We supply handling units to the makers of injection moulding presses, who sell them as part of complete moulding cells. We need a three-axis take-out robot (sprue and part picker) that reaches into the open mould from above, takes the part and lays it beside the press.

1. Volume: 400 a year. Price aim: €9,000 each, tested.
2. Payload: 3 kg, gripper included, with its centre of mass up to 100 mm from the tool face.
3. Travel: 1,350 mm along the beam across the press; 700 mm in the mould-opening direction, reaching 850 mm from the middle of the mounting bolts; 700 mm vertically, to 500 mm below the mounting face.
4. Pace: 500 mm down, 120 mm forward, and back out in 2.5 s at most, gripping included. Then 1,350 mm sideways in 2 s at most.
5. The tool turns 90°, from facing the mould to facing down.
6. Parts are laid down within ±0.5 mm, time after time.
7. Mounting: six M16 bolts in the fixed platen, two rows of three at 55 mm pitch, rows 410 mm apart.
8. Size in any position: 2,800 mm long, 1,600 mm wide, 1,650 mm above the mounting face. Mass: 400 kg at most.
9. Gripper interface: four M5 on a 32 mm square; two vacuum and two compressed-air circuits.
10. Supply: single-phase 230 V, 1.8 kVA; air at 5 to 7 bar.
11. Press signals to EUROMAP 67. Emergency stop to IEC 60204-1, bringing the sideways axis to rest within 200 mm. The load must not sink when power fails.
12. Moulding shops: up to 40 °C, dusty, three shifts.
13. Wearing parts must be catalogue items, since the press makers' depots stock them.

The maker is a general machinery firm that cuts, welds, machines, paints and assembles, with regular suppliers of castings, forgings, mouldings, profiles, printed parts, heat treatment and electronics.

The designer's answer:

**What the press asks of the arm**

I estimate the moving masses at 37 kg for the traverse carriage with its crosswise beam, 13 kg for the slide, and 4.1 and 5.2 kg for the two arm stages. With 3 kg of payload, the traverse moves 62 kg and the crosswise axis 25 kg.

- Arm fully out: 25.3 kg × 9.81 × 0.98 m, plus 96 N·m from the beam's own weight, twists the traverse beam with about 340 N·m.
- Carriage at the far end: about 0.9 kN·m tips the robot over the foot's front edge. The three rear M16 bolts, 430 mm from that edge, pull about 0.7 kN each. The arm's twist adds up to 340 / (4 × 0.055) = 1.5 kN at a corner bolt, still small beside the 35 kN proof load of a class 4.6 M16.
- Tool facing the mould: 3 kg × 9.81 × 0.122 m = 3.6 N·m at the wrist. Rising at 8 m/s² makes it 6.5 N·m.

**Choices that set the layout**

| Question | Option | At the brief's limits | Result |
|---|---|---|---|
| Vertical travel | One rigid arm, 700 mm stroke | Top guide block ends at 908 mm; 908 + 700 = 1,608 mm high, before end plate, overrun and cables | No margin left |
| | Two stages, 400 mm each | 1,482 mm with the arm up | Chosen |
| Traverse drive | Ball screw, 20 mm across, 20 mm lead | 1,650 mm between bearings: whips at 15.1 × 17 × 10⁷ / 1,650² = 940 rpm, or 0.3 m/s | Too slow |
| | Belt, no reducer | 1,350 mm in 2 s, out and back, needs 62 kg × 1.35 m/s² = 84 N; the motor's rated torque gives 53 N | Overloads the motor |
| | Belt, 5:1 reducer | 253 N; about 1.3 s | Chosen |
| Traverse beam | Open channel, same wall and girth | Twist moves the arm about 10 mm | Too soft |
| | Closed box | 0.19 mm | Chosen |
| Wrist | Fourth servo | Another drive, motor and cable | Costs more |
| | Air cylinder and crank | Only two positions are needed | Chosen |

The 400 kg limit allows steel beams. The traverse beam is 177.8 × 88.9 mm with a 12.7 mm wall, which takes M10 threads directly. The crosswise beam is 50.8 × 107.95 × 7.94 mm. With the arm out it sags about 0.14 mm, under 248 N at 881 mm and its own weight.

**One drive, used three times**

Each axis has a 400 W motor of 1.27 N·m, a planetary reducer and a 30-tooth pulley. Each belt is open and clamped at both ends. Two smooth idlers lift it into a loop round the pulley, so the motor rides with its carriage and a belt can be changed without taking down a beam.

| Axis | Ratio | Speed | Rated pull | Needed |
|---|---|---|---|---|
| Traverse | 5 | 1.5 m/s | 253 N | 249 N at 4 m/s² |
| Crosswise | 5 | 1.5 m/s | 253 N | 190 N at 7.5 m/s² |
| Lift, first stage | 8 | 0.94 m/s | 404 N | 349 N at 4 m/s² |

The lift carries the second stage at double speed. Its weight therefore counts twice, giving (4.1 + 2 × 8.2) × 9.81 = 201 N, and its inertia four times. Friction and rotor inertia aren't in these sums.

The traverse runs on size 20 rails 140 mm apart. The 340 N·m puts about 1.2 kN on each of four blocks, small against their dynamic rating of 17.75 kN. The other axes use size 15 rails.

**Doubling the stroke without another motor**

A belt runs round a wheel at each end of the first stage. One run is clamped to the slide and the other to the second stage, so the second stage moves twice as far. The lower wheel's pin is pressed in. The upper one slides in slots and is drawn up by two screws. A spring-applied brake on the lift motor holds the arm; the static load is 201 N × 23.9 mm / 8 = 0.6 N·m at the motor.

**A wrist with equal levers**

A 32 mm bore cylinder drives a 30 mm crank through a yoke and a bronze block. The crank swings 45° either side of level, so its lever is 21.2 mm at both ends. A swing from level to upright would end with no lever. At 5 bar, less a twentieth for friction, the rod side gives 7.0 N·m and the full side, which holds the tool toward the mould, 8.1 N·m. Two padded bolts set the tool square to the mould; facing down, it is set by the piston's rubber cushion.

Without air the wrist would hang free, and a 3 kg tool could drop on a hand. So the flow restrictor at each port has a pilot-operated check valve: air leaves the cylinder only while the other line has pressure. A hand vent on each lets the trapped air out for servicing.

**Materials and processes at 400 a year**

| Pieces | Material | Process and what it asks |
|---|---|---|
| Pedestal, both beams | Mild steel S235 | Sawn and laser cut, welded; mating faces and rail seats machined afterwards |
| Carriage, slide and motor plates; cheeks | Aluminium 6061-T6 | Laser cut, then bored, counterbored or reamed |
| Idlers, return wheels | Aluminium 6061-T6 | Turned in two chuckings |
| Idler shafts | Free-cutting steel 11SMnPb30 | Turned |
| Arm stages | Aluminium 6063-T6 | Own extrusions: thick walls where screws go |
| Hood, lift and valve covers | ABS | Vacuum formed: 3° draft, rounded edges |
| Cabinet, trays | Steel DC01 | Laser cut and bent |
| Vacuum switch box | PA12 | Sintered from powder |

The price aim decides the covers. An injection tool for the hood at, say, €60,000 adds €30 to each hood over five years, before any plastic. Forming tools cost far less.

**Getting power, air and signals to the tool**

Three cable chains carry everything from cabinet to wrist. The valves and ejectors ride on the slide, so only one air supply crosses the first two chains. A bus node there works the valves and reads the switches of slide and arm. Two safety relays are hard-wired past every circuit board. They let the controller ramp the traverse and crosswise axes down in 0.15 s and the lift in 0.2 s, then cut power at 0.3 s. In 0.15 s, a stop on the way down would ask 8.2 N·m of the wrist, slightly more than it has at 5 bar, and the tool might leave its stops. In 0.2 s it asks 3 kg × (9.81 + 1.88 / 0.2) × 0.122 m = 7.0 N·m, for 47 mm more stopping distance.

Guides, bearings, belts, pulleys, reducers, motors, cylinder, valves and relays are bought.

**Building and servicing it**

1. Weld and machine the pedestal; bolt on the beam, then fit its rails and tray.
2. Fit the carriage and traverse drive, then the crosswise beam on two dowels reamed together with the carriage plate.
3. Fit the slide with its drives, then the arm, belts and wrist.
4. Hang the cabinet, slide in its wired panel through the front opening, then hang the door.

Screws tension every belt. The hood lifts off after four screws.

**Check against the brief**

| Need | Verdict |
|---|---|
| Volume, price | Not costed: parts, assembly and test have to be added up against €9,000. Shared drives, formed covers, welded steel and the air wrist serve the aim |
| Payload | Met in normal motion: 6.5 N·m needed, 8.1 available at 5 bar. An emergency stop needs 7.0, to be tested |
| Travel | Met: 1,580, 800 and 800 mm; reach 980 mm; wrist pivot to 559 mm below |
| Pace | To be tested. Worked: 1.5 s in the mould plus gripping; 1.3 s sideways |
| 90° turn | Met: it takes 42.4 of the cylinder's 45 mm |
| ±0.5 mm | To be tested. The sag and twist worked above, 0.33 mm together, are the same in each cycle and can be taught out; play and swing in belts, guides and wrist can't. Facing down, the wrist's 0.11 mm of play alone gives 0.11 × 122 / 21.2 = 0.6 mm at the load, of the 1 mm allowed; it needs a stop at that end, not in the model yet |
| Mounting, gripper interface | Met: two rows of three 17.5 mm holes, 55 and 410 mm apart; four M5 on a 32 mm square; two vacuum and two air ports |
| Size | Met with the cabinet door shut: 2,514 mm with its handle, 1,416 mm with the chain at its outer end, 1,482 mm with the arm up. The nominal outline gives these figures. As the door opens, its turned handle reaches about 2,825 mm. To the buyer: does the limit hold for servicing? If so, the handle must go |
| Mass | Met: declared as 360 kg; the pieces add up to about 308 kg, to be weighed |
| Supply | To be tested: 3 × 400 W and 120 W at 24 V, before losses; these and the power factor have to be worked out against 1.8 kVA. Air: wrist worked at 5 bar, ejectors to be tested there |
| EUROMAP 67 | Wired to it; to be tested |
| Stop | To be tested: 1.5 m/s × 0.15 s / 2 = 113 mm |
| Load held | Brake fitted; to be tested. The valves' rest positions have to be settled: without power the wrist must stay put and the ejectors keep their vacuum |
| 40 °C, dust, three shifts | Filtered fan and guide wipers fitted; cabinet heat and wearing parts' life to be worked out, then tested |
| Catalogue wearing parts | Missed: the wrist's bronze block, the yoke it slides in and the belts' smooth wheels are made to drawing. Belts, bearings, guides, bushes and seals are catalogue items. The wheels must become catalogue rollers, and the block a ball bearing in a hardened yoke, sizes to be worked out. To the buyer: may the depots stock the yoke as our spare part? |

Weak spots, and what they ask for:

- The buffers take about 8 J, but the traverse carries 70 J at full speed. Only the controller keeps it off them. Each end of the traverse needs a catalogue shock absorber for 70 J plus the motor's push, which costs spare travel; the other axes' stops have to be worked out too.
- Without air, only what the check valves trap holds the wrist. The tool can sink as that leaks, and it drops if the vents are pressed while it faces the mould, so it must be held first. This stays open: the cylinder needs a rod lock for at least 7.0 / 0.0212 = 330 N, to hold in an emergency stop too.
- The doubling belt is open and the traverse belt loop can be reached, so the robot must work behind a guard. To the buyer: will the cell have one?
- Beam and column walls are heavier than the loads need. They are the first place to save mass.

The model that follows doesn't have the shock absorbers, the rod lock, the wrist's stop for facing down, the catalogue rollers, or the wrist's ball bearing and hardened yoke yet. Next:

1. Choose the shock absorbers, work out the other axes' stops, and check what carries them.
2. Choose the rod lock and add the stop for facing down; try the wrist with its air cut off, then in a full-speed stop at 5 bar.
3. Choose rollers and bearing, and settle the yoke with the buyer.

All three hold up the model's release.

design.py (build123d, millimetres) builds the pieces and their assembly, and ends with product, the parts list, where each made piece names the folder of its shop programs. Its other words: bodies: what moves as one, the first standing still; joins: how the copies of a body hold; joints: a tree, each at 0 in the pose drawn; loops: pins that close a linkage; couples: gears, screws, belts and cables; cables: drawn only; order: each copy with the way it comes from, and how far; show: about six seconds of the product at work; stands: false if it is held, hung or bolted down; mounted: what a wall, door or bench holds; yearly: how many are made in a year; spec: the ratings, loads, sizes and flows of such a product; drives: what moves each axis; tools: tool points with their payload; tolerances: datums, sizes and fits that matter, by piece. Part 1 of 5:

FILE: design.py
"""Three-axis servo take-out robot for injection moulding presses, with a telescopic arm and a flip wrist.

The traverse runs along y, the crosswise axis along x, the arm along z. The foot's underside is z = 0.
"""
import math
from functools import cache
from typing import NamedTuple

from build123d import *


X, Y, Z = Vector(1, 0, 0), Vector(0, 1, 0), Vector(0, 0, 1)
SIDES = (-1, 1)
CUT = Mode.SUBTRACT

# ---------------------------------------------------------------- stock and screws
THIN, SHEET, STOUT = 1.52, 1.9, 2.66  # sheet gauges
STRAP, FLAT, BAR, PLATE, SLAB = 4.76, 6.35, 9.53, 12.7, 19.05  # plate
PRESS = 0.02  # a reamed seat is this much smaller than the pin or bush that is pressed in
LEAD_IN = 0.5
# Every screw on a link that moves, and on a pulley, is set with medium thread-locker.
PITCH = {3: 0.5, 4: 0.7, 5: 0.8, 6: 1, 8: 1.25, 10: 1.5}
CORE = {3: 2.5, 4: 3.3, 5: 4.2, 6: 5, 8: 6.8, 10: 8.5}
CLEAR = {3: 3.4, 4: 4.5, 5: 5.5, 6: 6.6, 8: 9, 10: 11}
COUNTERBORE = {3: 6.5, 4: 7.8, 5: 9.5, 6: 11, 8: 14, 10: 18}
KEY_SIZE = {3: 2.5, 4: 3, 5: 4, 6: 5, 8: 6, 10: 8}
HEAD = {"ISO4762": {3: 5.5, 4: 7, 5: 8.5, 6: 10, 8: 13, 10: 16}, "ISO7380": {3: 5.7, 4: 7.6, 5: 9.5, 6: 10.5}, "ISO10642": {4: 9, 5: 11.2}}


class Screws(NamedTuple):
    """A set of like screws. A seat lies under the head, with z out of the work; grip is from there to where the thread begins."""
    standard: str
    d: int
    length: int
    grip: float
    seats: list

    def on(self, *places):
        return self._replace(seats=[place * seat for place in places for seat in self.seats])


def screws(standard, d, length, grip, way, points):
    return Screws(standard, d, length, grip, [Plane(Vector(p), z_dir=way).location for p in points])


def cap(*sizes):
    return screws("ISO4762", *sizes)


def button(*sizes):
    return screws("ISO7380", *sizes)


def sunk(*sizes):
    return screws("ISO10642", *sizes)


def frame(origin, z, x):
    return Plane(origin, x_dir=x, z_dir=z).location


def grid(a, b, z=0):
    """The corners of a rectangle a by b."""
    return [(i * a / 2, j * b / 2, z) for i in SIDES for j in SIDES]


def row(count, pitch):
    return [(k - (count - 1) / 2) * pitch for k in range(count)]


# ---------------------------------------------------------------- strokes
TRAVERSE_STROKE, CROSS_STROKE, LIFT_STROKE, REACH = 1580, 800, 800, 980
TRAVERSE_BACK, LIFT_UP = 130, 64  # what is left toward the cabinet, and upward: the wrist goes from about 240 above the foot to 560 below it
PAYLOAD, AIR_BAR = 3, (5, 7)


# ---------------------------------------------------------------- profile rail guides, to the HG and EG catalogue sizes
class Guide(NamedTuple):
    rail_w: float
    rail_h: float
    height: float
    block_w: float
    block_l: float
    holes: tuple
    d: int
    rail_grip: float
    rail_screw: int


HG20 = Guide(20, 17.5, 30, 44, 77.5, (36, 32), 5, 9, 16)
EG15 = Guide(15, 12.5, 24, 34, 57, (26, 26), 4, 7.2, 14)
RAIL_PITCH, BLOCK_GAP, BLOCK_THREAD = 60, 4.5, 6.5


def rail_screws(guide, length):
    return cap(guide.d, guide.rail_screw, guide.rail_grip, Z, [(x, 0, guide.rail_grip) for x in row(int((length - 20) // RAIL_PITCH) + 1, RAIL_PITCH)])


def block_screws(guide, length, grip):
    return cap(guide.d, length, grip, Z, grid(*guide.holes, guide.height + grip))


# ---------------------------------------------------------------- belts, HTD 5M
TOOTH_PITCH, TOOTH_H, TOOTH_ROOT, TOOTH_TIP, BELT_BACK = 5, 2.1, 3, 2.2, 1.7
GROOVE_W, GROOVE_H = 3.175, 2.2
TRAVERSE_BELT_W, CROSS_BELT_W, LIFT_BELT_W = 25, 15, 20

# ---------------------------------------------------------------- pedestal
FOOT_W, FOOT_L, FOOT_T, FOOT_STOCK = 152, 450, 17.5, SLAB  # foot and top plate are faced parallel after welding
FOOT_BOLTS, FOOT_HOLE = [(x, s * 205) for x in row(3, 55) for s in SIDES], 17.5  # six M16 bolts into the press's fixed platen; their washers clear the 8 mm welds
COLUMN, COLUMN_R, COLUMN_Y = 127, 24, 115
COLUMN_WALL = 15.88
BEAM_Z = 521
TOP_W, TOP_Y, TOP_T, TOP_STOCK = 152, (-720, 218), 14, 15.88
TOP_Z = BEAM_Z - TOP_T
GUSSET_L, GUSSET_H, GUSSET_TIP, GUSSET_GAP = 500, 325, 14, 44.45
GUSSET_Y = -COLUMN_Y - COLUMN / 2
GUSSET_ANGLE = math.degrees(math.atan2(GUSSET_H - GUSSET_TIP, GUSSET_L))
STRIP_L = 580
COLUMNS_AT = [Pos(0, s * COLUMN_Y, FOOT_T) * Rot(0, 0, turn) for s, turn in zip(SIDES, (-90, 0))]  # the front one turns its spare holes into the gusset
TOP_AT = Pos(0, 0, TOP_Z)
GUSSETS_AT = [frame((x, GUSSET_Y, TOP_Z), X, Y) for x in (-GUSSET_GAP / 2 - BAR, GUSSET_GAP / 2)]
STRIP_AT = Pos(0, GUSSET_Y - GUSSET_L, TOP_Z - GUSSET_TIP) * Rot(-GUSSET_ANGLE, 0, 0)
BEAM_SCREWS = cap(10, 30, TOP_T, -Z, [(s * 62, y - 250, TOP_Z) for s in SIDES for y in row(5, 226)])
REGULATOR_AT = frame((COLUMN / 2, COLUMN_Y, 340), X, Y)  # at the air inlet, with its gauge outward and its bowl hanging free
REGULATOR_SCREWS = cap(5, 12, 3, Z, [(s * 19, 26, 3) for s in SIDES])
REGULATOR_ENDS, REGULATOR_AXIS = (-42, 55), 24  # outlet and inlet, and how far they stand off the column

# ---------------------------------------------------------------- traverse beam
BEAM_W, BEAM_H, BEAM_R, BEAM_Y = 177.8, 88.9, 19, (-1732, 402)  # hot-finished box section: its corners are 1.5 walls round
BEAM_WALL = 12.7
BEAM_L, BEAM_MID, BEAM_TOP = BEAM_Y[1] - BEAM_Y[0], sum(BEAM_Y) / 2, BEAM_Z + BEAM_H
BEAM_AT = Pos(0, BEAM_MID, BEAM_Z + BEAM_H / 2)
BEAM_ENDS = [Pos(0, BEAM_MID, BEAM_TOP) * Rot(0, 0, turn) * Pos(0, -BEAM_L / 2, 0) for turn in (0, 180)]  # on top; y points in
PLUGS_AT = [end * frame((0, PLATE, -BEAM_H / 2), -Y, X) for end in BEAM_ENDS]
END_COVER_T = 3.42
END_COVER_AT = PLUGS_AT[0] * Pos(0, 0, PLATE)
END_COVER_SCREWS = sunk(4, 12, END_COVER_T, Z, [(x, s * 22, END_COVER_T) for x in row(3, 66) for s in SIDES]).on(END_COVER_AT)
PAD_W, PAD_T, PAD_BAR, RAIL_X = 25.4, 9.1, 9.525, 70
RAIL_BAR, PAD_GRIND = (31.75, 12.7), 0.2  # a rail's seat is milled out of this bar after welding, and ground; what stays is the shoulder that the rail is pushed against
PAD_TOP = BEAM_TOP + PAD_T
PADS_AT = [frame((s * RAIL_X, BEAM_MID, BEAM_TOP), Z, s * Y) for s in SIDES]
END_PADS_AT = [end * Pos(0, PAD_W / 2, 0) for end in BEAM_ENDS]
END_PAD_HOLES = [s * x for s in SIDES for x in (24, 54, 75)]
TRAVERSE_RAIL_L = 2040
TRAVERSE_RAILS_AT = [pad * Pos(0, 0, PAD_T) for pad in PADS_AT]
TRAVERSE_RAIL_SCREWS = rail_screws(HG20, TRAVERSE_RAIL_L).on(*TRAVERSE_RAILS_AT)

STOP_W, STOP_L, STOP_H, STOP_SHOULDER, STOP_CREST = 60.325, 38.6, 57.15, 28, 24
STOP_LUG_L, STOP_LUG_H, STOP_CHANNEL = 17, 24, 14.287
STOPS_AT = [end * Pos(0, PAD_W, 0) for end in BEAM_ENDS]  # against the end pads, which take a blow's shear
STOP_SCREWS = cap(6, 30, 17, Z, [(s * 20, y, 17) for s in SIDES for y in (STOP_LUG_L / 2, (STOP_LUG_L + STOP_L) / 2)]).on(*STOPS_AT)
BUFFER_D, BUFFER_L, BUFFER_STUD, BUFFER_Z = 20, 20, 8, 47  # a buffer gives 8 or more before anything else meets
TAKE_UP_W, TAKE_UP_L, TAKE_UP_TEETH, TAKE_UP_GAP = 44.45, 85, 11, 3
TAKE_UP_JAW = TAKE_UP_TEETH * TOOTH_PITCH
TAKE_UPS_AT = [stop * Pos(0, STOP_L + TAKE_UP_GAP, 0) for stop in STOPS_AT]
TAKE_UP_SCREWS = cap(6, 30, SLAB, Z, [(s * 10, 15, SLAB) for s in SIDES]).on(*TAKE_UPS_AT)
JACK_SCREWS = cap(5, 40, STOP_L - STOP_LUG_L + TAKE_UP_GAP, -Y, [(0, STOP_LUG_L, 14)]).on(*STOPS_AT)
JAWS_AT = [take_up * Pos(0, TAKE_UP_L - TAKE_UP_JAW / 2, SLAB + BELT_BACK) for take_up in TAKE_UPS_AT]
JAW_SCREWS = sunk(4, 16, FLAT + BELT_BACK, Z, [(s * 16.5, y, FLAT) for s in SIDES for y in row(3, 20)]).on(*JAWS_AT)
TRAVERSE_BELT_Z = BEAM_TOP + SLAB + BELT_BACK
TRAVERSE_BELT_L = round(JAWS_AT[1].position.Y - JAWS_AT[0].position.Y + TAKE_UP_JAW)
TRAVERSE_BELT_AT = frame((0, BEAM_MID, TRAVERSE_BELT_Z), X, Y)

SWITCH, SWITCH_L, SWITCH_HOLES, SWITCH_X = 17, 30, 10.5, 40
DOG_L, DOG_W, DOG_Y = 38, 15.875, 77  # its middle, from the end of the beam
DOG_X = 38.5  # between the stop block and the path of the guide blocks
DOG_PITCH, DOG_SET, DOG_SLOTS, DOG_SEAT = 17, 6, (4.763, 7.938), 6  # two stepped slots, in which it is set along the beam
DOG_H, CROSS_FLAG_H = SLAB, PLATE  # each ends 3 short of its switch, which sees 5

HANGER_W, HANGER_TOP, HANGER_Y = 25, 597, (-1635, -572, 297)
TRAY_X, TRAY_Y, TRAY_Z, TRAY_LIP = (98, 213), (-1662, 395), 411, 20
TRAY_BEND_R, TRAY_LIP_R, TRAY_HOLES = 6, 10, 85
HANGERS_AT = [Pos(BEAM_W / 2, y, TRAY_Z) for y in HANGER_Y]
HANGER_SCREWS = cap(6, 16, FLAT, X, [(FLAT, 0, z - TRAY_Z) for z in (583, 544)]).on(*HANGERS_AT)
TRAY_AT = Pos(TRAY_X[0], 0, TRAY_Z)
TRAY_SCREWS = button(5, 8, SHEET, Z, [(sum(TRAY_X) / 2 + x, y, TRAY_Z + SHEET) for y in HANGER_Y for x in row(2, TRAY_HOLES)])


# ---------------------------------------------------------------- cable chains
class Chain(NamedTuple):
    """Its origin is the middle of the bend; both runs go toward +x, the fixed one on the -y side."""
    width: float
    height: float
    pitch: float
    bend: int
    fixed: int
    moving: int

    @property
    def radius(self):
        return self.pitch / 2 / math.tan(math.pi / 2 / self.bend)

    @property
    def outer(self):
        return self.radius + self.height / 2

    def end(self, links):
        return (links - 0.5) * self.pitch


TRAVERSE_CHAIN, CROSS_CHAIN, LIFT_CHAIN = Chain(68, 30, 46, 6, 6, 17), Chain(52, 28, 38, 5, 17, 2), Chain(64, 30, 41, 6, 10, 7)
CHAIN_SIDE, CHAIN_BAR = 6, 3
SHOE_L, SHOE_FLOOR, SHOE_SIDE, SHOE_HOLES = 24, 6, 3, 32  # the chains' end brackets


def shoe(chain_at, chain, links, y, facing, lap=SHOE_L + 5):
    """An end bracket with its floor at y. It laps the last link of a run, which pivots in it and so can roll into the bend."""
    return chain_at * frame((chain.end(links) - lap + SHOE_L / 2, y, 0), facing * Y, X)


def shoe_screws(length, grip):
    return button(4, length, grip, -Z, [(0, s * SHOE_HOLES / 2, -SHOE_FLOOR - grip) for s in SIDES])


# ---------------------------------------------------------------- the drive that the three axes share
# A drive's origin lies on the belt's back and on the motor plate; y points to the pulley, z along the shafts.
TEETH, PULLEY_OD, PULLEY_W, PULLEY_Z, PULLEY_RECESS = 30, 46.6, 26, 3, (21, 8)
PULLEY_GROOVE, PULLEY_GROOVE_CIRCLE, PULLEY_TIP_R = 3.2, 45.4, 0.5
TURN = TEETH * TOOTH_PITCH  # mm of belt a turn
SHAFT_D, OUTPUT_D, OUTPUT_COLLAR, KEY, KEY_L, KEYWAY = 14, 16, 20, 5, 14, 10.3  # the motor's shaft, and the reducer's
HUB_END = PULLEY_Z + PULLEY_W - PULLEY_RECESS[1]
WASHER_D, WASHER_T = 20, 2


class Bearing(NamedTuple):
    """A ball bearing, the spacer rings that bear on its inner ring, the bore between the shoulders of a wheel, and how tight its seat is (M7 to N7)."""
    number: int
    bore: int
    d: int
    w: int
    ring: float
    spacer: int
    shoulder: int
    tight: float

    @property
    def seat(self):
        return self.d - self.tight  # the outer ring turns under the belt's pull, and is pressed in


IDLER_BEARING, RETURN_BEARING = Bearing(6002, 15, 32, 9, 20.4, 20, 28, 0.02), Bearing(6900, 10, 22, 6, 13.8, 13, 19, 0.015)
IDLER_D, IDLER_W, SHIM_T = 50, 28, 2  # larger than the pulley, for it bends the belt backward
IDLER_SEAT = IDLER_W - SHIM_T
IDLER_SHAFT_D, IDLER_DRAW = IDLER_BEARING.bore - 0.012, 0.5  # g6 in the bearings and in the plate's reamed hole; it ends short, so that its screw clamps the inner rings
IDLER_WASHER = (21, 8.4, 4)
IDLER_FLANGE_D, IDLER_FLANGE_T = 54, 1  # keeps the belt on the pulley
MOTOR, MOTOR_PILOT, MOTOR_CIRCLE, MOTOR_FLANGE = 60, 50, 70, 8  # the 60 mm servo flange
MOTOR_L, BRAKE_MOTOR_L, ENCODER_L, BRAKE_L, REDUCER_L = 84, 80, 16, 50, 60
MOTOR_HOLES = MOTOR_CIRCLE / math.sqrt(2)
MOTOR_RATED, MOTOR_PEAK, MOTOR_RPM, GEAR_EFFICIENCY = 1.27, 3.8, 3000, 0.95
RATIO, LIFT_RATIO = 5, 8
TRAVERSE_PULLEY, CROSS_PULLEY, LIFT_PULLEY = (0, 70), (0, 38), (41, 79)
TRAVERSE_IDLERS, CROSS_IDLERS, LIFT_IDLERS = ([Pos(x, IDLER_D / 2, 0) for x in pair] for pair in (row(2, 70), row(2, 104), (-43, 38)))

# ---------------------------------------------------------------- traverse carriage
CARRIAGE_Y, CARRIAGE_Z = -5, PAD_TOP + HG20.height
CARRIAGE_TOP = CARRIAGE_Z + SLAB
CARRIAGE_AT = Pos(0, CARRIAGE_Y, CARRIAGE_Z)
DRAFT, SHELL_T = 3, 3
LEAN = math.tan(math.radians(DRAFT))
HOOD_X, HOOD_HALF, HOOD_Z, HOOD_R = (-103, 245), 150, 651, 16
HOOD_CROWN = [(790, 30), (-65, 819, 120), (-42, 855, 28), (95, 872, 340), (792, 26)]  # shoulder height and radius; the hollow above it, and two corners; shoulder
HOOD_AT = Pos(0, CARRIAGE_Y, HOOD_Z)
LOUVRES, LOUVRE_PITCH, LOUVRE_W, LOUVRE_FROM, LOUVRE_RUN = 10, 14, 4.763, (-11, 51), (29, 50)
HOOD_NOTCH_R, NOTCH_DEPTH, SWITCH_GAP, RAM_GAP = 5, 5, (SWITCH + 4, 26), (26, 20)
HOOD_NOTCHES = {-1: ((-SWITCH_X, *SWITCH_GAP), (0, *RAM_GAP), (SWITCH_X, *SWITCH_GAP)), 1: ((-SWITCH_X, *SWITCH_GAP), (0, *RAM_GAP))}  # in each side: place, width and height
HOOD_END = Plane((HOOD_X[0], 0, 0), Y, (1, 0, LEAN))  # parallel to the opposite wall, on which the hood stands to be routed
HOOD_SEAT = SHELL_T + LEAN * (CARRIAGE_TOP - HOOD_Z) + 0.1
CARRIAGE_X, CARRIAGE_HALF = (HOOD_X[0] + HOOD_SEAT, HOOD_X[1] - HOOD_SEAT), HOOD_HALF - HOOD_SEAT
RIM = 8
HOOD_SCREWS = Screws("ISO7380", 4, 12, SHELL_T + 0.6, [HOOD_AT * Plane((x, s * (HOOD_HALF - LEAN * RIM), RIM), z_dir=(0, s, LEAN)).location for s in SIDES for x in row(2, 160)])
RAM_AF, RAM_H, RAM_THREAD = 17, 15, 12  # steel bolts in the plate's edges meet the buffers, through the hood's rim
RAMS_AT = [frame((0, CARRIAGE_Y + s * CARRIAGE_HALF, BEAM_TOP + BUFFER_Z), s * Y, X) for s in SIDES]
RAM_STUDS = Screws("", 8, RAM_THREAD, 0, RAMS_AT)
TRAVERSE_BLOCKS_AT = [frame((s * RAIL_X, CARRIAGE_Y + y, PAD_TOP), Z, Y) for s in SIDES for y in row(2, 200)]
TRAVERSE_BLOCK_SCREWS = block_screws(HG20, 16, 11).on(*TRAVERSE_BLOCKS_AT)
TRAVERSE_DRIVE = frame((16, -20, TRAVERSE_BELT_Z), -X, -Y)
WING, WING_H, KEEL = 84, 16, 55
LOOP_SLOT = (63, 130)  # for the belt's loop
WING_Y = CARRIAGE_TOP - TRAVERSE_BELT_Z
WING_SCREWS = cap(6, 30, WING_H, Y, [(s * (WING - 9), WING_Y + WING_H, -PLATE / 2) for s in SIDES]).on(TRAVERSE_DRIVE)
TRAVERSE_CHAIN_X = 156
TRAVERSE_CHAIN_AT = frame((TRAVERSE_CHAIN_X, -862, TRAY_Z + SHEET + SHOE_FLOOR + TRAVERSE_CHAIN.outer), X, Y)
TRAVERSE_CHAIN_RISE = CARRIAGE_Z - SHOE_FLOOR - TRAVERSE_CHAIN_AT.position.Z - TRAVERSE_CHAIN.outer
TRAVERSE_SHOES_AT = [shoe(TRAVERSE_CHAIN_AT, TRAVERSE_CHAIN, TRAVERSE_CHAIN.fixed, -TRAVERSE_CHAIN.outer, 1),
                     shoe(TRAVERSE_CHAIN_AT, TRAVERSE_CHAIN, TRAVERSE_CHAIN.moving, TRAVERSE_CHAIN.outer + TRAVERSE_CHAIN_RISE, -1)]
TRAY_SHOE_SCREWS = shoe_screws(6, SHEET).on(TRAVERSE_SHOES_AT[0])
CARRIAGE_SHOE_SCREWS = shoe_screws(16, 11).on(TRAVERSE_SHOES_AT[1])
TIE_W, TIE_H, TIE_BAND, TIE_SLOT = 44, 36, (1.2, 4.8), (3, 6)  # round the cables, and through two slots in the tray
TIES_AT = [frame((TRAVERSE_CHAIN_X, y, TRAY_Z + TIE_H / 2), Y, X) for y in (-470, -330, -190)]
CABLE_SLOT, CABLE_SLOT_Y = (70, 34), -78

# ---------------------------------------------------------------- crosswise beam
CROSS_W, CROSS_H, CROSS_WALL, CROSS_R, CROSS_X, CROSS_FACE = 50.8, 107.95, 7.94, 12, (-1100, 125), 78.7
CROSS_SKIM = 2  # milled and ground off for the rails after welding; the land between them is the upper rail's shoulder
CROSS_LAND = CROSS_FACE - CROSS_SKIM
CROSS_L, CROSS_BACK = CROSS_X[1] - CROSS_X[0], CROSS_LAND + CROSS_W
CROSS_Y = CROSS_BACK - CROSS_W / 2
CROSS_Z, CROSS_TOP = CARRIAGE_TOP + CROSS_H / 2, CARRIAGE_TOP + CROSS_H
CROSS_AT = Pos(sum(CROSS_X) / 2, CROSS_Y, CROSS_Z)
CROSS_CAP_AT = frame((CROSS_X[0] + BAR, CROSS_Y, CROSS_Z), -X, Y)
ROOT_SCREWS = cap(10, 25, CROSS_WALL, Z, [(x, CROSS_Y, CARRIAGE_TOP + CROSS_WALL) for x in (-70, -22, 26, 105)])
DOWEL_D, DOWEL_L, DOWEL_PLAY = 8, 16, 0.02
DOWELS_AT = [Pos(x, CROSS_Y, CARRIAGE_TOP - 10) for x in (-46, 65)]  # keep the beam square; reamed through plate and beam together, then eased in the beam
WINDOW, WINDOW_X, WINDOW_Z, GROMMET_T = (90, 36), -287, 715, 1.5
GROMMET_AT = frame((WINDOW_X, CROSS_BACK, WINDOW_Z), Y, X)
CLIP_HOLES = cap(4, 0, 0, Y, [(x - 357, CROSS_BACK, CROSS_Z) for x in row(2, 26)])  # spare, for a cable clip
CROSS_RAIL_L, CROSS_GAUGE = 990, 80
CROSS_RAILS_AT = [frame((CROSS_X[0] + CROSS_RAIL_L / 2, CROSS_FACE, CROSS_Z + z), -Y, X) for z in row(2, CROSS_GAUGE)]
CROSS_RAIL_SCREWS = rail_screws(EG15, CROSS_RAIL_L).on(*CROSS_RAILS_AT)
LAND_EDGES = (1 + EG15.rail_w / 2 - CROSS_GAUGE / 2, CROSS_GAUGE / 2 - EG15.rail_w / 2)  # the lower rail is free to find its place
BUMPER_L, BUMPER_W, BUMPER_H, BUMPER_AXIS = 22.225, 40, 19.05, 10.5
BUMPERS_AT = [frame((x, CROSS_LAND, CROSS_Z), -Y, way) for x, way in ((-188, -X), (-1084, X))]
BUMPER_SCREWS = cap(6, 20, 12, Z, [(0, s * 12, 12) for s in SIDES]).on(*BUMPERS_AT)
SHORT_CLAMP, LONG_CLAMP = (35, 28.575), (70, 38.1)  # toothed plates: along and across the belt
CROSS_BELT_Y, CROSS_BELT_Z, CROSS_BELT_X = 124, 794, (CROSS_X[0], 85)
CROSS_BELT_AT = frame((sum(CROSS_BELT_X) / 2, CROSS_BELT_Y, CROSS_BELT_Z), -Z, X)
ANCHOR_W, ANCHOR_H, ANCHOR_STEP = 25.4, 31.75, 1
CROSS_TAKE_UP_X = CROSS_BELT_X[1] - SHORT_CLAMP[0] / 2
CROSS_TAKE_UP_AT = Pos(CROSS_TAKE_UP_X, CROSS_BELT_Y - ANCHOR_W / 2, CROSS_TOP)
ANCHOR_SCREWS = cap(6, 30, 22, Z, [(s * 8, -5, 22) for s in SIDES]).on(CROSS_TAKE_UP_AT)
END_ANCHOR_TEETH, END_ANCHOR_T, END_ANCHOR_Z = 6, 9.525, (-62.2, -16, 14)  # the outer anchor lies flat on the beam's back, behind the chain's loop: its foot, its step and its top
END_ANCHOR_W, END_ANCHOR_BACK = END_ANCHOR_TEETH * TOOTH_PITCH, END_ANCHOR_T + CROSS_BELT_Y + BELT_BACK - CROSS_BACK
END_ANCHOR_AT = frame((CROSS_X[0] + END_ANCHOR_W / 2, CROSS_BACK + END_ANCHOR_BACK, CROSS_BELT_Z), -Y, X)
END_ANCHOR_SCREWS = button(6, 16, END_ANCHOR_BACK, -Z, [(0, y, 0) for y in (-36, -54)]).on(END_ANCHOR_AT)
END_ANCHOR_GROOVE = 36
HEEL_T, HEEL_BAR, HEEL_TOP = 5, 12.7, -26  # the anchor's heel is set against the beam's end, which takes the belt's pull: its thickness, the bar's, and its end under the belt
ANCHOR_COVER = (END_ANCHOR_W, 28, 6)  # length, height, and its nose, which is cut back to pass between the idler's flanges
ANCHOR_COVER_AT = END_ANCHOR_AT * Pos(0, 0, END_ANCHOR_T + BELT_BACK)
ANCHOR_COVER_SCREWS = button(3, 14, END_ANCHOR_T + BELT_BACK, -Z, [(x, s * 10, 0) for x in (-10, 5) for s in SIDES]).on(END_ANCHOR_AT)
TAKE_UP = 2.5  # how far a tensioner goes either way
LUG_SIZE = (9.525, 19.05, 26)  # for the crosswise belt's jack screw
JACK_LUG_AT = Pos(CROSS_X[1], 113, CROSS_TOP)
CROSS_JACK_SCREWS = cap(5, 55, CROSS_X[1] - CROSS_BELT_X[1], X, [(CROSS_X[1], 117, CROSS_BELT_Z)])
SHORT_CLAMP_AT = frame((CROSS_TAKE_UP_X, CROSS_BELT_Y + BELT_BACK + FLAT, CROSS_BELT_Z), -Y, X)
SHORT_CLAMP_SCREWS = button(3, 14, FLAT + BELT_BACK, -Z, grid(25, 20)).on(SHORT_CLAMP_AT)
BEAM_GAP, BEAM_GAP_DEPTH = (54 - CARRIAGE_Y, CROSS_BACK + 2 - CARRIAGE_Y, CROSS_BELT_Z + 12 - HOOD_Z), 47  # where the beam and its flag leave the hood: from y, to y, and height
CROSS_TRAY_X, CROSS_TRAY_Y, CROSS_TRAY_LIP = (-945, -125), (100, 209), 37
CROSS_TRAY_AT = Pos(sum(CROSS_TRAY_X) / 2, CROSS_TRAY_Y[0], CARRIAGE_TOP - SHEET)
CROSS_TRAY_SCREWS = button(5, 8, SHEET, -Z, [(x, 12, 0) for x in row(4, 260)]).on(CROSS_TRAY_AT)
CROSS_CHAIN_Y = 175
CROSS_CHAIN_END_X = -1013  # the moving end; its link stays out of the bend until the outer buffer is crushed
CROSS_CHAIN_AT = frame((CROSS_CHAIN_END_X - CROSS_CHAIN.end(CROSS_CHAIN.moving), CROSS_CHAIN_Y, CARRIAGE_TOP + SHOE_FLOOR + CROSS_CHAIN.outer), -Y, X)
CROSS_SHOES_AT = [shoe(CROSS_CHAIN_AT, CROSS_CHAIN, CROSS_CHAIN.fixed, -CROSS_CHAIN.outer, 1),
                  shoe(CROSS_CHAIN_AT, CROSS_CHAIN, CROSS_CHAIN.moving, CROSS_CHAIN.outer - CROSS_CHAIN.height, 1, lap=10)]
CROSS_SHOE_SCREWS = shoe_screws(6, SHEET).on(CROSS_SHOES_AT[0])

# ---------------------------------------------------------------- crosswise slide
ARM_X = -930
SLIDE_BACK = CROSS_FACE - EG15.height
SLIDE_FRONT = SLIDE_BACK - PLATE
SLIDE_X, SLIDE_Z = (-1008, -890), (657, 912)
SLIDE_AT = frame((ARM_X, SLIDE_BACK, CROSS_Z), -Y, X)
CROSS_BLOCKS_AT = [frame((x, CROSS_FACE, CROSS_Z + z), -Y, X) for z in row(2, CROSS_GAUGE) for x in (-920, -985)]
CROSS_BLOCK_SCREWS = block_screws(EG15, 12, 7).on(*CROSS_BLOCKS_AT)
STRIKER_L, STRIKER_W, STRIKER_H, STRIKER_X = 22.225, 40, 19.05, -986  # 6 from a buffer at each end of the stroke
STRIKER_AT = frame((STRIKER_X, SLIDE_BACK, CROSS_Z), Y, X)
STRIKER_SCREWS = cap(6, 25, 12.5, Z, [(0, s * 12, 12.5) for s in SIDES]).on(STRIKER_AT)
DECK_Z, DECK_X, DECK_HALF = 811, -942, 65  # the crosswise motor's plate: its underside, its middle and half its width
DECK_TOP = DECK_Z + PLATE
DECK_EAR = (11, 21)  # carries the outer limit switch
CROSS_DRIVE = frame((DECK_X, CROSS_BELT_Y, DECK_Z), -Z, X)
DECK_SCREWS = cap(6, 20, 6, -Y, [(x, SLIDE_BACK - 6, DECK_Z + PLATE / 2) for x in (-997, -901)])
BONNET_X, BONNET_HALF, BONNET_Y, BONNET_Z, BONNET_R = DECK_X, 53, (127.5, 206), 803, 10  # the cover of the valves
BONNET_CROWN = [(875, 70), (160, 928, 30)]
BONNET_WINDOW, BONNET_WINDOW_YZ = (48, 20), (144, 900)  # open to the front, so that the cover slides on over the air tubes
BONNET_AT = frame((BONNET_X, 0, BONNET_Z), Z, Y)
BONNET_SEAT = SHELL_T + LEAN * (DECK_TOP - BONNET_Z) + 0.1
BONNET_RIM = DECK_Z + PLATE / 2 - BONNET_Z
BONNET_SCREWS = Screws("ISO7380", 4, 12, SHELL_T + 0.4, [BONNET_AT * Plane((x, s * (BONNET_HALF - LEAN * BONNET_RIM), BONNET_RIM), z_dir=(0, s, LEAN)).location for s in SIDES for x in (138,)])
VALVES_AT = Pos(BONNET_X, 172, DECK_TOP)
VALVE_PORTS = ((-36, 13), (-36, -13), (36, -13))  # air, the signal cable, and the sensors
VALVE_SCREWS = cap(4, 20, 12, Z, [(s * 37, 0, 12) for s in SIDES])
EJECTORS_AT = [Pos(BONNET_X + x, 137, DECK_TOP) for x in row(2, 40)]
EJECTOR_SCREWS = cap(3, 10, 4, Z, [(s * 14, 0, 4) for s in SIDES])
STEP_X, STEP_W = (-1021, -978, -925), 46  # the bracket of the crosswise chain's moving end
STEP_Z = CROSS_SHOES_AT[1].position.Z - SHOE_FLOOR
STEP_AT = Pos(STEP_X[1], CROSS_CHAIN_Y, DECK_Z)
STEP_SCREWS = button(5, 10, STOUT, -Z, [(x, 0, -STOUT) for x in (20, 42)]).on(STEP_AT)
STEP_SHOE_SCREWS = shoe_screws(8, STOUT).on(CROSS_SHOES_AT[1])

SPACER_T, SPACER_W, SPACER_L = 15.875, 19.05, 30
LIFT_BELT_X = -972
LIFT_DRIVE = frame((LIFT_BELT_X, SLIDE_FRONT - SPACER_T - PLATE, 827), -Y, Z)
SPACERS_AT = [frame((-985, SLIDE_FRONT, z), -Y, Z) for z in (690, 824.5)]
SPACER_SCREWS = cap(6, 30, SPACER_T + 5, Z, [(s * 9, 0, SPACER_T + 5) for s in SIDES]).on(*SPACERS_AT)
SPACER_PIN, SPACER_PIN_L = 5, 28  # pressed into a spacer, it locates the lift drive on the slide
SPACER_PINS_AT = [spacer * Pos(0, 0, (SPACER_T - SPACER_PIN_L) / 2) for spacer in SPACERS_AT]
COWL_EYE, COWL_R, COWL_NECK, COWL_FOOT, COWL_SHOULDER, COWL_EDGE = (33, 68), 66, 76, -165, 73, 10  # the cover of the lift drive, in its drive's frame
COWL_RIM, COWL_DEPTH, COWL_OPEN = -PLATE + 1, 55, 2
COWL_SEAT = SHELL_T - LEAN * COWL_RIM + 0.1
COWL_SCREW_Z = -PLATE / 2 + 1
COWL_LEAN = LEAN * (COWL_SCREW_Z - COWL_RIM)
COWL_SCREWS = Screws("ISO7380", 4, 12, SHELL_T + 0.4, [LIFT_DRIVE * Plane((x, y, COWL_SCREW_Z), z_dir=(*way, LEAN)).location for x, y, way in (
    (COWL_EYE[0], COWL_EYE[1] + COWL_R - COWL_LEAN, (0, 1)), (COWL_FOOT + COWL_LEAN, 26, (-1, 0)), (-100, COWL_NECK - COWL_LEAN, (0, 1)))])
LIFT_CHAIN_X = -1020
LIFT_CHAIN_AT = frame((LIFT_CHAIN_X, -17, 1358), -X, -Z)
LIFT_SHOES_AT = [shoe(LIFT_CHAIN_AT, LIFT_CHAIN, LIFT_CHAIN.fixed, -LIFT_CHAIN.outer, 1), shoe(LIFT_CHAIN_AT, LIFT_CHAIN, LIFT_CHAIN.moving, LIFT_CHAIN.outer, -1)]
POST_W, POST_T, POST_Z = 70, 3.42, (901, 925, 1020)
POST_Y = (SLIDE_FRONT - SPACER_T, LIFT_SHOES_AT[0].position.Y + SHOE_FLOOR)
POST_WINDOW = (45, 14)  # for the air tubes
POST_AT = Pos(LIFT_CHAIN_X, POST_Y[0], POST_Z[0])
POST_SCREWS = button(5, 10, POST_T, Y, [(x, POST_T, 8) for x in (-25, 0)]).on(POST_AT)
POST_SHOE_SCREWS = shoe_screws(8, POST_T).on(LIFT_SHOES_AT[0])

# ---------------------------------------------------------------- first stage of the arm
FIRST, FIRST_WALL, FIRST_SIDE, FIRST_Z = 40, 6.8, 3, (470, 1405)
FIRST_BACK = SLIDE_FRONT - EG15.height
FIRST_Y, FIRST_FRONT, FIRST_L = FIRST_BACK - FIRST / 2, FIRST_BACK - FIRST, FIRST_Z[1] - FIRST_Z[0]
FIRST_AT = Pos(ARM_X, FIRST_Y, FIRST_Z[0])
RETURN_D, RETURN_W, RETURN_Z, NOTCH_L, NOTCH_R = 52, 22, (502, 1372), 62, 5
RETURNS_AT = [frame((ARM_X, FIRST_Y, z), -Y, X) for z in RETURN_Z]
FIRST_RAIL_L = 890
FIRST_RAIL_AT = frame((ARM_X, FIRST_BACK, sum(RETURN_Z) / 2), Y, Z)
FIRST_RAIL_SCREWS = rail_screws(EG15, FIRST_RAIL_L).on(FIRST_RAIL_AT)
FIRST_BLOCKS_AT = [frame((ARM_X, FIRST_BACK, z), Y, Z) for z in (CROSS_Z, 880)]
FIRST_BLOCK_SCREWS = block_screws(EG15, 12, 7).on(*FIRST_BLOCKS_AT)
END_T, END_X, END_EAR, EAR_ROOT = PLATE, (-977, -897), 55, 32
TENSION_PIN_D = RETURN_BEARING.bore - 0.03  # the upper wheel's pin slides in slots; two screws draw it up and tension the doubling belt
TENSION_SCREWS = cap(3, 50, FIRST_Z[1] + END_T - RETURN_Z[1] - RETURN_BEARING.bore / 2, Z, [(ARM_X, FIRST_Y + y, FIRST_Z[1] + END_T) for y in row(2, FIRST - FIRST_WALL)])
END_PLATES_AT = [Pos(ARM_X, FIRST_Y, z) for z in (FIRST_Z[0] - END_T, FIRST_Z[1])]
STAGE_ENDS = ((FIRST_Z[0], -1), (FIRST_Z[1], 1))  # height, and the way out
FINGER, FINGER_L, FINGER_XY = 12.7, 50, (END_X[1] - 6.35, SLIDE_FRONT + PLATE / 2)
FINGERS_AT = [frame((*FINGER_XY, z), -s * Z, X) for z, s in STAGE_ENDS]
GRIP_T, GRIP_L, GRIP_GAP = 9.525, 45, TAKE_UP  # the lift belt's anchors; their screws tension it
GRIP_HEAD_L, GRIP_HEAD_T = 17.5, 15.875  # the head puts those screws in line with the belt's cords
GRIP_STEP = GRIP_L / 2 + 0.5
GRIP_X = LIFT_BELT_X + BELT_BACK + GRIP_T
GRIPS_AT = [frame((GRIP_X, FIRST_Y, z - s * (GRIP_GAP + GRIP_HEAD_L + GRIP_L / 2)), -X, s * Z) for z, s in STAGE_ENDS]
GRIP_COVERS_AT = [grip * Pos(0, 0, GRIP_T + BELT_BACK) for grip in GRIPS_AT]
GRIP_COVER_SCREWS = button(4, 12, STOUT + BELT_BACK, Z, grid(30, 28, STOUT)).on(*GRIP_COVERS_AT)
GRIP_SCREWS = cap(4, 25, END_T + GRIP_GAP, X, [(GRIP_L / 2 + GRIP_HEAD_L + GRIP_GAP + END_T, s * 6, GRIP_T + BELT_BACK / 2) for s in SIDES]).on(*GRIPS_AT)
FINGER_SCREWS = cap(5, 25, END_T, -Z, [(0, 0, -END_T)]).on(*FINGERS_AT)
END_SCREWS = cap(4, 25, END_T, Z, grid(26, FIRST - FIRST_WALL, END_T)).on(*[frame((ARM_X, FIRST_Y, z), s * Z, X) for z, s in STAGE_ENDS])
LIFT_BELT_L = FIRST_L - 2 * (GRIP_GAP + GRIP_HEAD_L)
LIFT_BELT_AT = frame((LIFT_BELT_X, FIRST_Y, sum(FIRST_Z) / 2), -Y, Z)
TONGUE_T = 4.5  # the part of a doubling clamp that lies between belt and stage
SLIDE_CLAMP_Z, STAGE_CLAMP_Z, CLAMP_T, CLAMP_FOOT, CLAMP_W = 812, 1152, 12.7, 19.05, 69.85
SLIDE_CLAMP_AT = frame((ARM_X + RETURN_D / 2 - TONGUE_T, FIRST_Y, SLIDE_CLAMP_Z), X, Y)
SLIDE_CLAMP_SCREWS = cap(5, 25, CLAMP_T, -Y, [(SLIDE_X[1] - 7, SLIDE_FRONT - CLAMP_T, SLIDE_CLAMP_Z + z) for z in row(2, 44)])
LONG_CLAMPS_AT = [frame((ARM_X + s * (RETURN_D / 2 + BELT_BACK + FLAT), FIRST_Y, z), -s * X, Z) for s, z in ((1, SLIDE_CLAMP_Z), (-1, STAGE_CLAMP_Z))]
LONG_CLAMP_SCREWS = button(4, 12, FLAT + BELT_BACK, -Z, [(x, s * 14, 0) for x in row(4, 18) for s in SIDES]).on(*LONG_CLAMPS_AT)
ARM_FLAG_W, ARM_FLAG_T, ARM_FLAG_L, LOW_FLAG_L = 31.5, 3.42, 120, 50  # on the stage's back; they reach out beside it, to switches that are clear of the rail
ARM_FLAGS_AT = [frame((ARM_X - 25, FIRST_BACK, z), Y, way) for z, way in ((533, Z), (1342, -Z))]  # the arm is up; the arm is at its lower limit
ARM_FLAG_SCREWS = button(3, 8, ARM_FLAG_T, Y, [(ARM_X - 14.5, FIRST_BACK + ARM_FLAG_T, (flag * Pos(x, 0, 0)).position.Z) for flag in ARM_FLAGS_AT for x in (8, 22)])

# ---------------------------------------------------------------- second stage
SECOND_W, SECOND_D, SECOND_Z = 40, 36, (325, 1187)
SECOND_WALLS = (11, 6, 7)  # toward the stage clamp, opposite it, and at front and back
SECOND_BACK = FIRST_FRONT - EG15.height
SECOND_Y, SECOND_FRONT = SECOND_BACK - SECOND_D / 2, SECOND_BACK - SECOND_D
SECOND_AT = Pos(ARM_X, SECOND_Y, SECOND_Z[0])
SECOND_RAIL_L = 830
SECOND_RAIL_AT = frame((ARM_X, SECOND_BACK, sum(SECOND_Z) / 2), Y, Z)
SECOND_RAIL_SCREWS = rail_screws(EG15, SECOND_RAIL_L).on(SECOND_RAIL_AT)
SECOND_BLOCKS_AT = [frame((ARM_X, SECOND_BACK, z), Y, Z) for z in (515, 648)]
SECOND_BLOCK_SCREWS = block_screws(EG15, 8, 2.8).on(*SECOND_BLOCKS_AT)
STAGE_CLAMP_AT = frame((ARM_X - SECOND_W / 2, SECOND_Y, STAGE_CLAMP_Z), -X, Y)
WING_PLATE_X, WING_PLATE_Z, WING_PLATE_CUT = -1056, (1035, 1185), 40  # the plate that carries the lift chain's moving end
WING_PLATE_HEAD = 68  # as wide as the chain; beside it the plate steps down to the box
WING_PLATE_Y = LIFT_SHOES_AT[1].position.Y - SHOE_FLOOR
WING_PLATE_AT = Pos(ARM_X - SECOND_W / 2 - CLAMP_T, WING_PLATE_Y, WING_PLATE_Z[0])
STAGE_CLAMP_SCREWS = cap(5, 16, 6, Z, [(0, y, 6) for y in row(3, 25)]).on(STAGE_CLAMP_AT)
WING_PLATE_SCREWS = button(5, 10, STOUT, Z, [(0, y, CLAMP_T + STOUT) for y in row(2, 25)]).on(STAGE_CLAMP_AT)
WING_SHOE_SCREWS = shoe_screws(8, STOUT).on(LIFT_SHOES_AT[1])
BOX_W, BOX_H, BOX_D, BOX_WALL, GAUGE, GAUGE_WINDOW = 46, 102, 34, 2.5, 30, 27
BOX_BROW, BOX_EDGE, BOX_BOSS = 11, 4, 7  # the radius above and below the displays, and that of the sides
BOX_AT = Pos(WING_PLATE_AT.position.X + BOX_W / 2, SECOND_FRONT - BOX_D, 1036)
BOX_SCREWS = cap(3, 50, BOX_W, X, [(BOX_W / 2, BOX_D - 5, z) for z in (53, 93)]).on(BOX_AT)  # across the box, into the chain plate
TUBE_GAP = ((SECOND_FRONT - 18, SECOND_FRONT), 1054)  # where the tubes enter the box: y, and up to which height
GAUGES_AT = [BOX_AT * frame((0, BOX_WALL, z), -Y, X) for z in (34, 72)]
DUCT_W, DUCT_H, DUCT_Z = 22, 16, (540, 1030)
DUCT_AT = frame((ARM_X + 2, SECOND_FRONT, sum(DUCT_Z) / 2), -Y, Z)
DUCT_SCREWS = button(4, 8, 1.5, Z, [(x, 0, 1.5) for x in row(3, 220)])
TERMINALS_AT = [Pos(-60, -50, CARRIAGE_TOP) * Rot(0, 0, 90), frame((ARM_X, SECOND_FRONT, 444), -Y, Z)]
TERMINAL_H, TERMINAL_WAYS = 12, 10
TERMINAL_SCREWS = cap(3, 10, 4, Z, [(x, 0, 4) for x in row(2, 46)])
MANIFOLD_L, MANIFOLD_W, MANIFOLD_H = 44, 22.225, 19.05
MANIFOLD_AT = frame((ARM_X, SECOND_FRONT, 372), -Y, X)
MANIFOLD_SCREWS = cap(3, 25, MANIFOLD_H, Z, [(0, s * 6, MANIFOLD_H) for s in SIDES]).on(MANIFOLD_AT)
PORT_X = (-16.5, -6, 6, 16.5)  # two vacuum and two gripper circuits
PORT_Z, PORT_D = 12, 3
FITTING_D, FITTING_L, FITTING_THREAD = 10, 15, 4
FITTINGS_AT = [MANIFOLD_AT * frame((x, s * MANIFOLD_W / 2, PORT_Z), s * Y, X) for s in SIDES for x in PORT_X]

# ---------------------------------------------------------------- wrist
FLANGE, FLANGE_T = 64, BAR
ARM_FOOT_AT = Pos(ARM_X, SECOND_Y, SECOND_Z[0] - FLANGE_T)

ARM_FOOT_SCREWS = cap(5, 16, 4, -Z, grid(29, 25, FLANGE_T - 4)).on(ARM_FOOT_AT)
FLANGE_AT = ARM_FOOT_AT * Pos(0, 0, -FLANGE_T)
FLANGE_SCREWS = cap(4, 16, FLANGE_T, -Z, grid(54, 54)).on(FLANGE_AT)
CYLINDER, CYLINDER_BORE, CYLINDER_STROKE, CYLINDER_HOLES, ROD_D, ROD_OUT = 44, 32, 45, 34, 12, 7  # the SDA pattern
CYLINDER_L, CYLINDER_END = CYLINDER_STROKE + 34.5, 3  # with a magnet in the piston
ROD_L = ROD_OUT + CYLINDER_L - CYLINDER_END  # with the tool facing down, the piston rests on its cushion
CYLINDER_SWITCHES, SWITCH_GROOVE = ((-6, 16), (6, 60)), (4, 3)  # magnetic, one for each end of the flip
CYLINDER_AT = FLANGE_AT * Pos(0, 0, -CYLINDER_L)
TIE_SCREWS = cap(5, 90, CYLINDER_L + 3, Z, grid(CYLINDER_HOLES, CYLINDER_HOLES, CYLINDER_L + 3)).on(CYLINDER_AT)
THROTTLES_AT = [CYLINDER_AT * frame((0, -CYLINDER / 2, z), -Y, X) for z in (9, CYLINDER_L - 9)]
PILOT_PORT = 24  # how far the check valve's pilot port stands off the cylinder
PORT_THREAD = (9.73, 0.907, 6)  # G1/8: diameter, pitch and length
# A yoke on the rod drives the flap's crank through a bronze block. The crank swings evenly about the level, so that its lever is the same at both ends.
PIVOT_OFFSET, PIVOT_D, PIN_D, PIN_PLAY = 20, 8, 6, 0.03
CRANK, FLIP, FLIPPED = 30, 90, 60
CRANK_UP, CRANK_PIN = (Vector(CRANK, 0).rotate(Axis.Z, FLIP / 2 - turn) for turn in (0, FLIPPED))
YOKE_BLOCK, YOKE_PLAY = (12, 11, 9.525), 0.08
YOKE_X, YOKE_JAW, YOKE_TOP, YOKE_NECK, YOKE_ROOT_R = (-14, -7.5, 17), 6, 16, 14, 2.5  # back, root of the slot and mouth
YOKE_SLOT = YOKE_BLOCK[1] + YOKE_PLAY
ROD_STUD, ROD_THREAD, ROD_NUT_AF, ROD_NUT_T = (6, 20), 12, 10, 5.2  # a nut locks yoke and rod on their stud
PIVOT_DROP = ROD_OUT + ROD_NUT_T + YOKE_TOP + CRANK_UP.Y
WRIST = CYLINDER_AT * frame((-PIVOT_OFFSET, 0, -PIVOT_DROP), -Y, X)
FLAP_AT = WRIST * Rot(0, 0, -FLIPPED)
FLAP_W, FLAP_BASE, FLAP_REACH, FLAP_EYE, FLAP_SLOT = 20.3, 32, 14, 6.5, (9.9, -5.5)
YOKE_AT, YOKE_BLOCK_AT = WRIST * Pos(PIVOT_OFFSET, CRANK_PIN.Y), WRIST * Pos(CRANK_PIN)
ROD_NUT_AT = Pos(YOKE_AT.position + Z * YOKE_TOP)
ROD_AT = ROD_NUT_AT * Pos(0, 0, ROD_NUT_T)
PIVOT_PIN_L, CRANK_PIN_L = 40, 20
CHEEK_R, CHEEK_BACK, CHEEK_BAR = 10, 4, 8  # the eye, the leg's edge behind the pivot, and the bar under the cylinder
BUSH_D, BUSH_L, BUSH_FLANGE = 12, 10, (16, 2)  # the bushes' flanges are the flap's thrust faces; their bores are sized last, with a mandrel, once they are pressed in
CHEEKS_AT = [WRIST * Pos(0, 0, s * CYLINDER_HOLES / 2) for s in SIDES]
BUSHES_AT = [cheek * frame((0, 0, -s * BAR / 2), s * Z, X) for s, cheek in zip(SIDES, CHEEKS_AT)]
TOOL_L, TOOL_W, TOOL_T, TOOL_HOLES = 58, 46, 7.94, (32, 32)  # four M5 for the gripper frame, clear of the stops
TOOL_AT = FLAP_AT * frame((0, -FLAP_REACH, 0), -Y, X)
TOOL_SCREWS = sunk(5, 16, TOOL_T, Z, [(x, 0, TOOL_T) for x in row(2, 18)]).on(TOOL_AT)
WRIST_STOP_ARM, WRIST_STOP_HEAD = 25, 6  # a padded bolt in each cheek sets the tool square to the mould
WRIST_STOPS = Screws("", 5, 15, FLAP_REACH - WRIST_STOP_HEAD - CHEEK_BACK, [frame((WRIST_STOP_HEAD - FLAP_REACH, WRIST_STOP_ARM, 0), -X, Y)])
WRIST_STOPS_AT = WRIST_STOPS.on(*CHEEKS_AT).seats

# ---------------------------------------------------------------- proximity switches and buffers
SWITCH_NOSE, SWITCH_SEES = 24, 3  # from the screws to the sensing face, and from there to a flag
CROSS_SWITCH_YZ = (63.5, CROSS_TOP + CROSS_FLAG_H + SWITCH_SEES + SWITCH_NOSE)
LIFT_SWITCH_X, LIFT_SWITCH_Y = ARM_X - 30.5, SLIDE_FRONT + PLATE / 2
SWITCHES_AT = [*[frame((-SWITCH_X, CARRIAGE_Y + s * CARRIAGE_HALF, CARRIAGE_Z + 7), s * Y, s * X) for s in SIDES],  # the traverse's far and home limit
               frame((DECK_X + DECK_HALF, *CROSS_SWITCH_YZ), X, -Y),  # the crosswise inner limit
               frame((LIFT_SWITCH_X, LIFT_SWITCH_Y, SLIDE_Z[1]), Z, -X),  # the lift's lower limit
               frame((DECK_X - DECK_HALF - DECK_EAR[0], *CROSS_SWITCH_YZ), -X, Y)]  # the crosswise outer limit
ZONE_SWITCHES_AT = [frame((SWITCH_X, CARRIAGE_Y - CARRIAGE_HALF, CARRIAGE_Z + 7), -Y, -X),  # the arm is over the mould
                    frame((LIFT_SWITCH_X, LIFT_SWITCH_Y, SLIDE_Z[0]), -Z, X)]  # the arm is up
SWITCH_SCREWS = cap(3, 25, SWITCH, Z, [(x, 0, SWITCH) for x in row(2, SWITCH_HOLES)])
# A limit's dog or flag begins just past the stroke and stays under its switch until the buffer is crushed.
DOGS_AT = [frame((x, y, BEAM_TOP), Z, Y) for x, y in (
    (-DOG_X, BEAM_Y[0] + DOG_Y),
    (-DOG_X, BEAM_Y[1] - DOG_Y),  # at the cabinet's end
    (DOG_X, CARRIAGE_Y - CARRIAGE_HALF))]  # under the hood; it marks the place over the mould
DOG_SCREWS = cap(4, 16, DOG_SEAT, Z, [(x, 0, DOG_SEAT) for x in row(2, DOG_PITCH)]).on(*DOGS_AT)
CROSS_FLAG_AT, CROSS_FLAG_W, CROSS_FLAG_REACH = Pos(-46, CROSS_Y, CROSS_TOP), 24, 70  # its foot lies under the hood, past the idler's reach
CROSS_FLAG_LANE = [CROSS_SWITCH_YZ[0] - CROSS_Y + y for y in (-7.5, 6.5)]
OUTER_FLAG_W, OUTER_FLAG_L = 14, 21  # on top of the beam, flush with its end
OUTER_FLAG_AT = Pos(CROSS_X[0] + OUTER_FLAG_W / 2, CROSS_Y, CROSS_TOP)
CROSS_FLAG_SCREWS, OUTER_FLAG_SCREWS = (cap(4, 20, CROSS_FLAG_H, Z, [(0, y, CROSS_FLAG_H) for y in row(2, 16)]).on(at) for at in (CROSS_FLAG_AT, OUTER_FLAG_AT))
RISER_L, RISER_AF = 45, 13  # lifts the arm's lower stop, so that it is met before the chain runs out
RISER_AT = Pos(*FINGER_XY, SLIDE_Z[1])
BUFFERS_AT = [*[stop * frame((0, STOP_L, BUFFER_Z), Y, X) for stop in STOPS_AT], *[bumper * frame((BUMPER_L / 2, 0, BUMPER_AXIS), X, Y) for bumper in BUMPERS_AT],
              frame((*FINGER_XY, SLIDE_Z[0]), -Z, X), RISER_AT * Pos(0, 0, RISER_L)]
BUFFER_STUDS = Screws("", 6, BUFFER_STUD, 0, BUFFERS_AT)

# ---------------------------------------------------------------- the three drives in their places
DRIVES = [(TRAVERSE_DRIVE, TRAVERSE_PULLEY, TRAVERSE_IDLERS), (CROSS_DRIVE, CROSS_PULLEY, CROSS_IDLERS), (LIFT_DRIVE, LIFT_PULLEY, LIFT_IDLERS)]
PULLEY_AXES = [drive * Pos(*pulley) for drive, pulley, _ in DRIVES]
REDUCERS_AT = [axis * Pos(0, 0, -PLATE) * Rot(0, 0, turn) for axis, turn in zip(PULLEY_AXES, (0, -90, 0))]  # each with its hub screw toward open air
MOTORS_AT = [axis * Pos(0, 0, -PLATE - REDUCER_L) * Rot(0, 0, turn) for axis, turn in zip(PULLEY_AXES, (0, 180, -90))]  # and each with its sockets
IDLERS_AT = [drive * place for drive, _, places in DRIVES for place in places]
IDLER_BEARINGS_AT = [idler * Pos(0, 0, z) for idler in IDLERS_AT for z in (SHIM_T, SHIM_T + IDLER_SEAT - IDLER_BEARING.w)]
RETURN_BEARINGS_AT = [wheel * Pos(0, 0, z) for wheel in RETURNS_AT for z in (-RETURN_W / 2, RETURN_W / 2 - RETURN_BEARING.w)]
RETURN_SHIMS_AT = [wheel * Pos(0, 0, z) for wheel in RETURNS_AT for z in (-RETURN_W / 2 - SHIM_T, RETURN_W / 2)]
REDUCER_SCREWS = cap(5, 16, 7, Z, grid(MOTOR_HOLES, MOTOR_HOLES, 7))
MOTOR_SCREWS = cap(5, 16, MOTOR_FLANGE, -Z, grid(MOTOR_HOLES, MOTOR_HOLES, -MOTOR_FLANGE))
PULLEY_SCREWS = cap(5, 12, WASHER_T + 1, Z, [(0, 0, HUB_END + WASHER_T)])
HUB_D, HUB_SLIT = 36, 14  # the reducer's clamping hub
HUB_SCREWS = cap(4, 12, 4.75, Y, [(11.5, 4, 10 - REDUCER_L)])
IDLER_SCREWS = cap(8, 25, IDLER_WASHER[2] + IDLER_DRAW, -Z, [(0, 0, -PLATE - IDLER_WASHER[2])])

# ---------------------------------------------------------------- cabinet
CABINET_W, CABINET_D, CABINET_H, CABINET_R = 396, 294, 443, 32
CABINET_AT = Pos(0, BEAM_Y[1], 415)
INSIDE = CABINET_W / 2 - SHEET
FRAME_H = CABINET_H - CABINET_R - 4
SIDE_PANELS_AT = [CABINET_AT * frame((x, 0, 0), X, Y) for x in (-CABINET_W / 2, INSIDE)]
FRAME_AT = CABINET_AT * frame((0, CABINET_D, 0), -Y, X)
OPENING_W, OPENING_Z, DOOR_GAP, DOOR_LIP = 370, (12, 397), 2.5, 20
DOOR_Z = (SHEET + PLATE + 0.1, OPENING_Z[1] - DOOR_GAP)
DOOR_AT = CABINET_AT * Pos(0, CABINET_D, 0)
HINGE, HINGE_PIN, HINGE_PIN_L = (-174, CABINET_D - 10), 6.35, 394
LUG_W = 2 * (CABINET_D - SHEET - HINGE[1])
LUGS_AT = [CABINET_AT * frame((*HINGE, z), way, X) for z, way in ((SHEET, Z), (DOOR_Z[1] + 0.8 + PLATE, -Z))]
HINGE_PIN_AT = LUGS_AT[0] * Pos(0, 0, 6)
DOOR_STOP_W, DOOR_STOP_Z, KEEPER_W = 26, (50, 220, 290), 10.5  # its narrow top takes the lock's cam
GASKET_W, GASKET_T, GASKET_GAP = 11, 3, 2  # the cam draws the door 1 into the foam
DOOR_STOP_AT = DOOR_AT * frame((INSIDE, -SHEET - GASKET_GAP, 0), -Y, X)
LOCK_AT = DOOR_AT * frame((144, 0, 257), Y, -X)
LOCK_W, LOCK_L, LOCK_T, LOCK_BOSS, HANDLE_L, HANDLE_LIFT = 32, 132, 6, 16, 100, 42
LOCK_SCREWS = button(4, 6, SHEET, -Z, [(0, y, -SHEET) for y in (-30, -108)])
LATCH_Z, LATCH_L, LATCH_RAMP, SPINDLE = -2 * SHEET - GASKET_GAP, 48, (5, 1.4), 8
LATCH_SCREWS = button(4, 8, STOUT, -Z, [(0, 0, LATCH_Z - STOUT)])
DOUBLER_AT = frame((0, BEAM_Y[1] + SHEET, BEAM_Z + BEAM_H / 2), Y, X)
CABINET_SCREWS = cap(10, 20, SHEET + FLAT, Z, grid(90, 32, FLAT)).on(DOUBLER_AT)
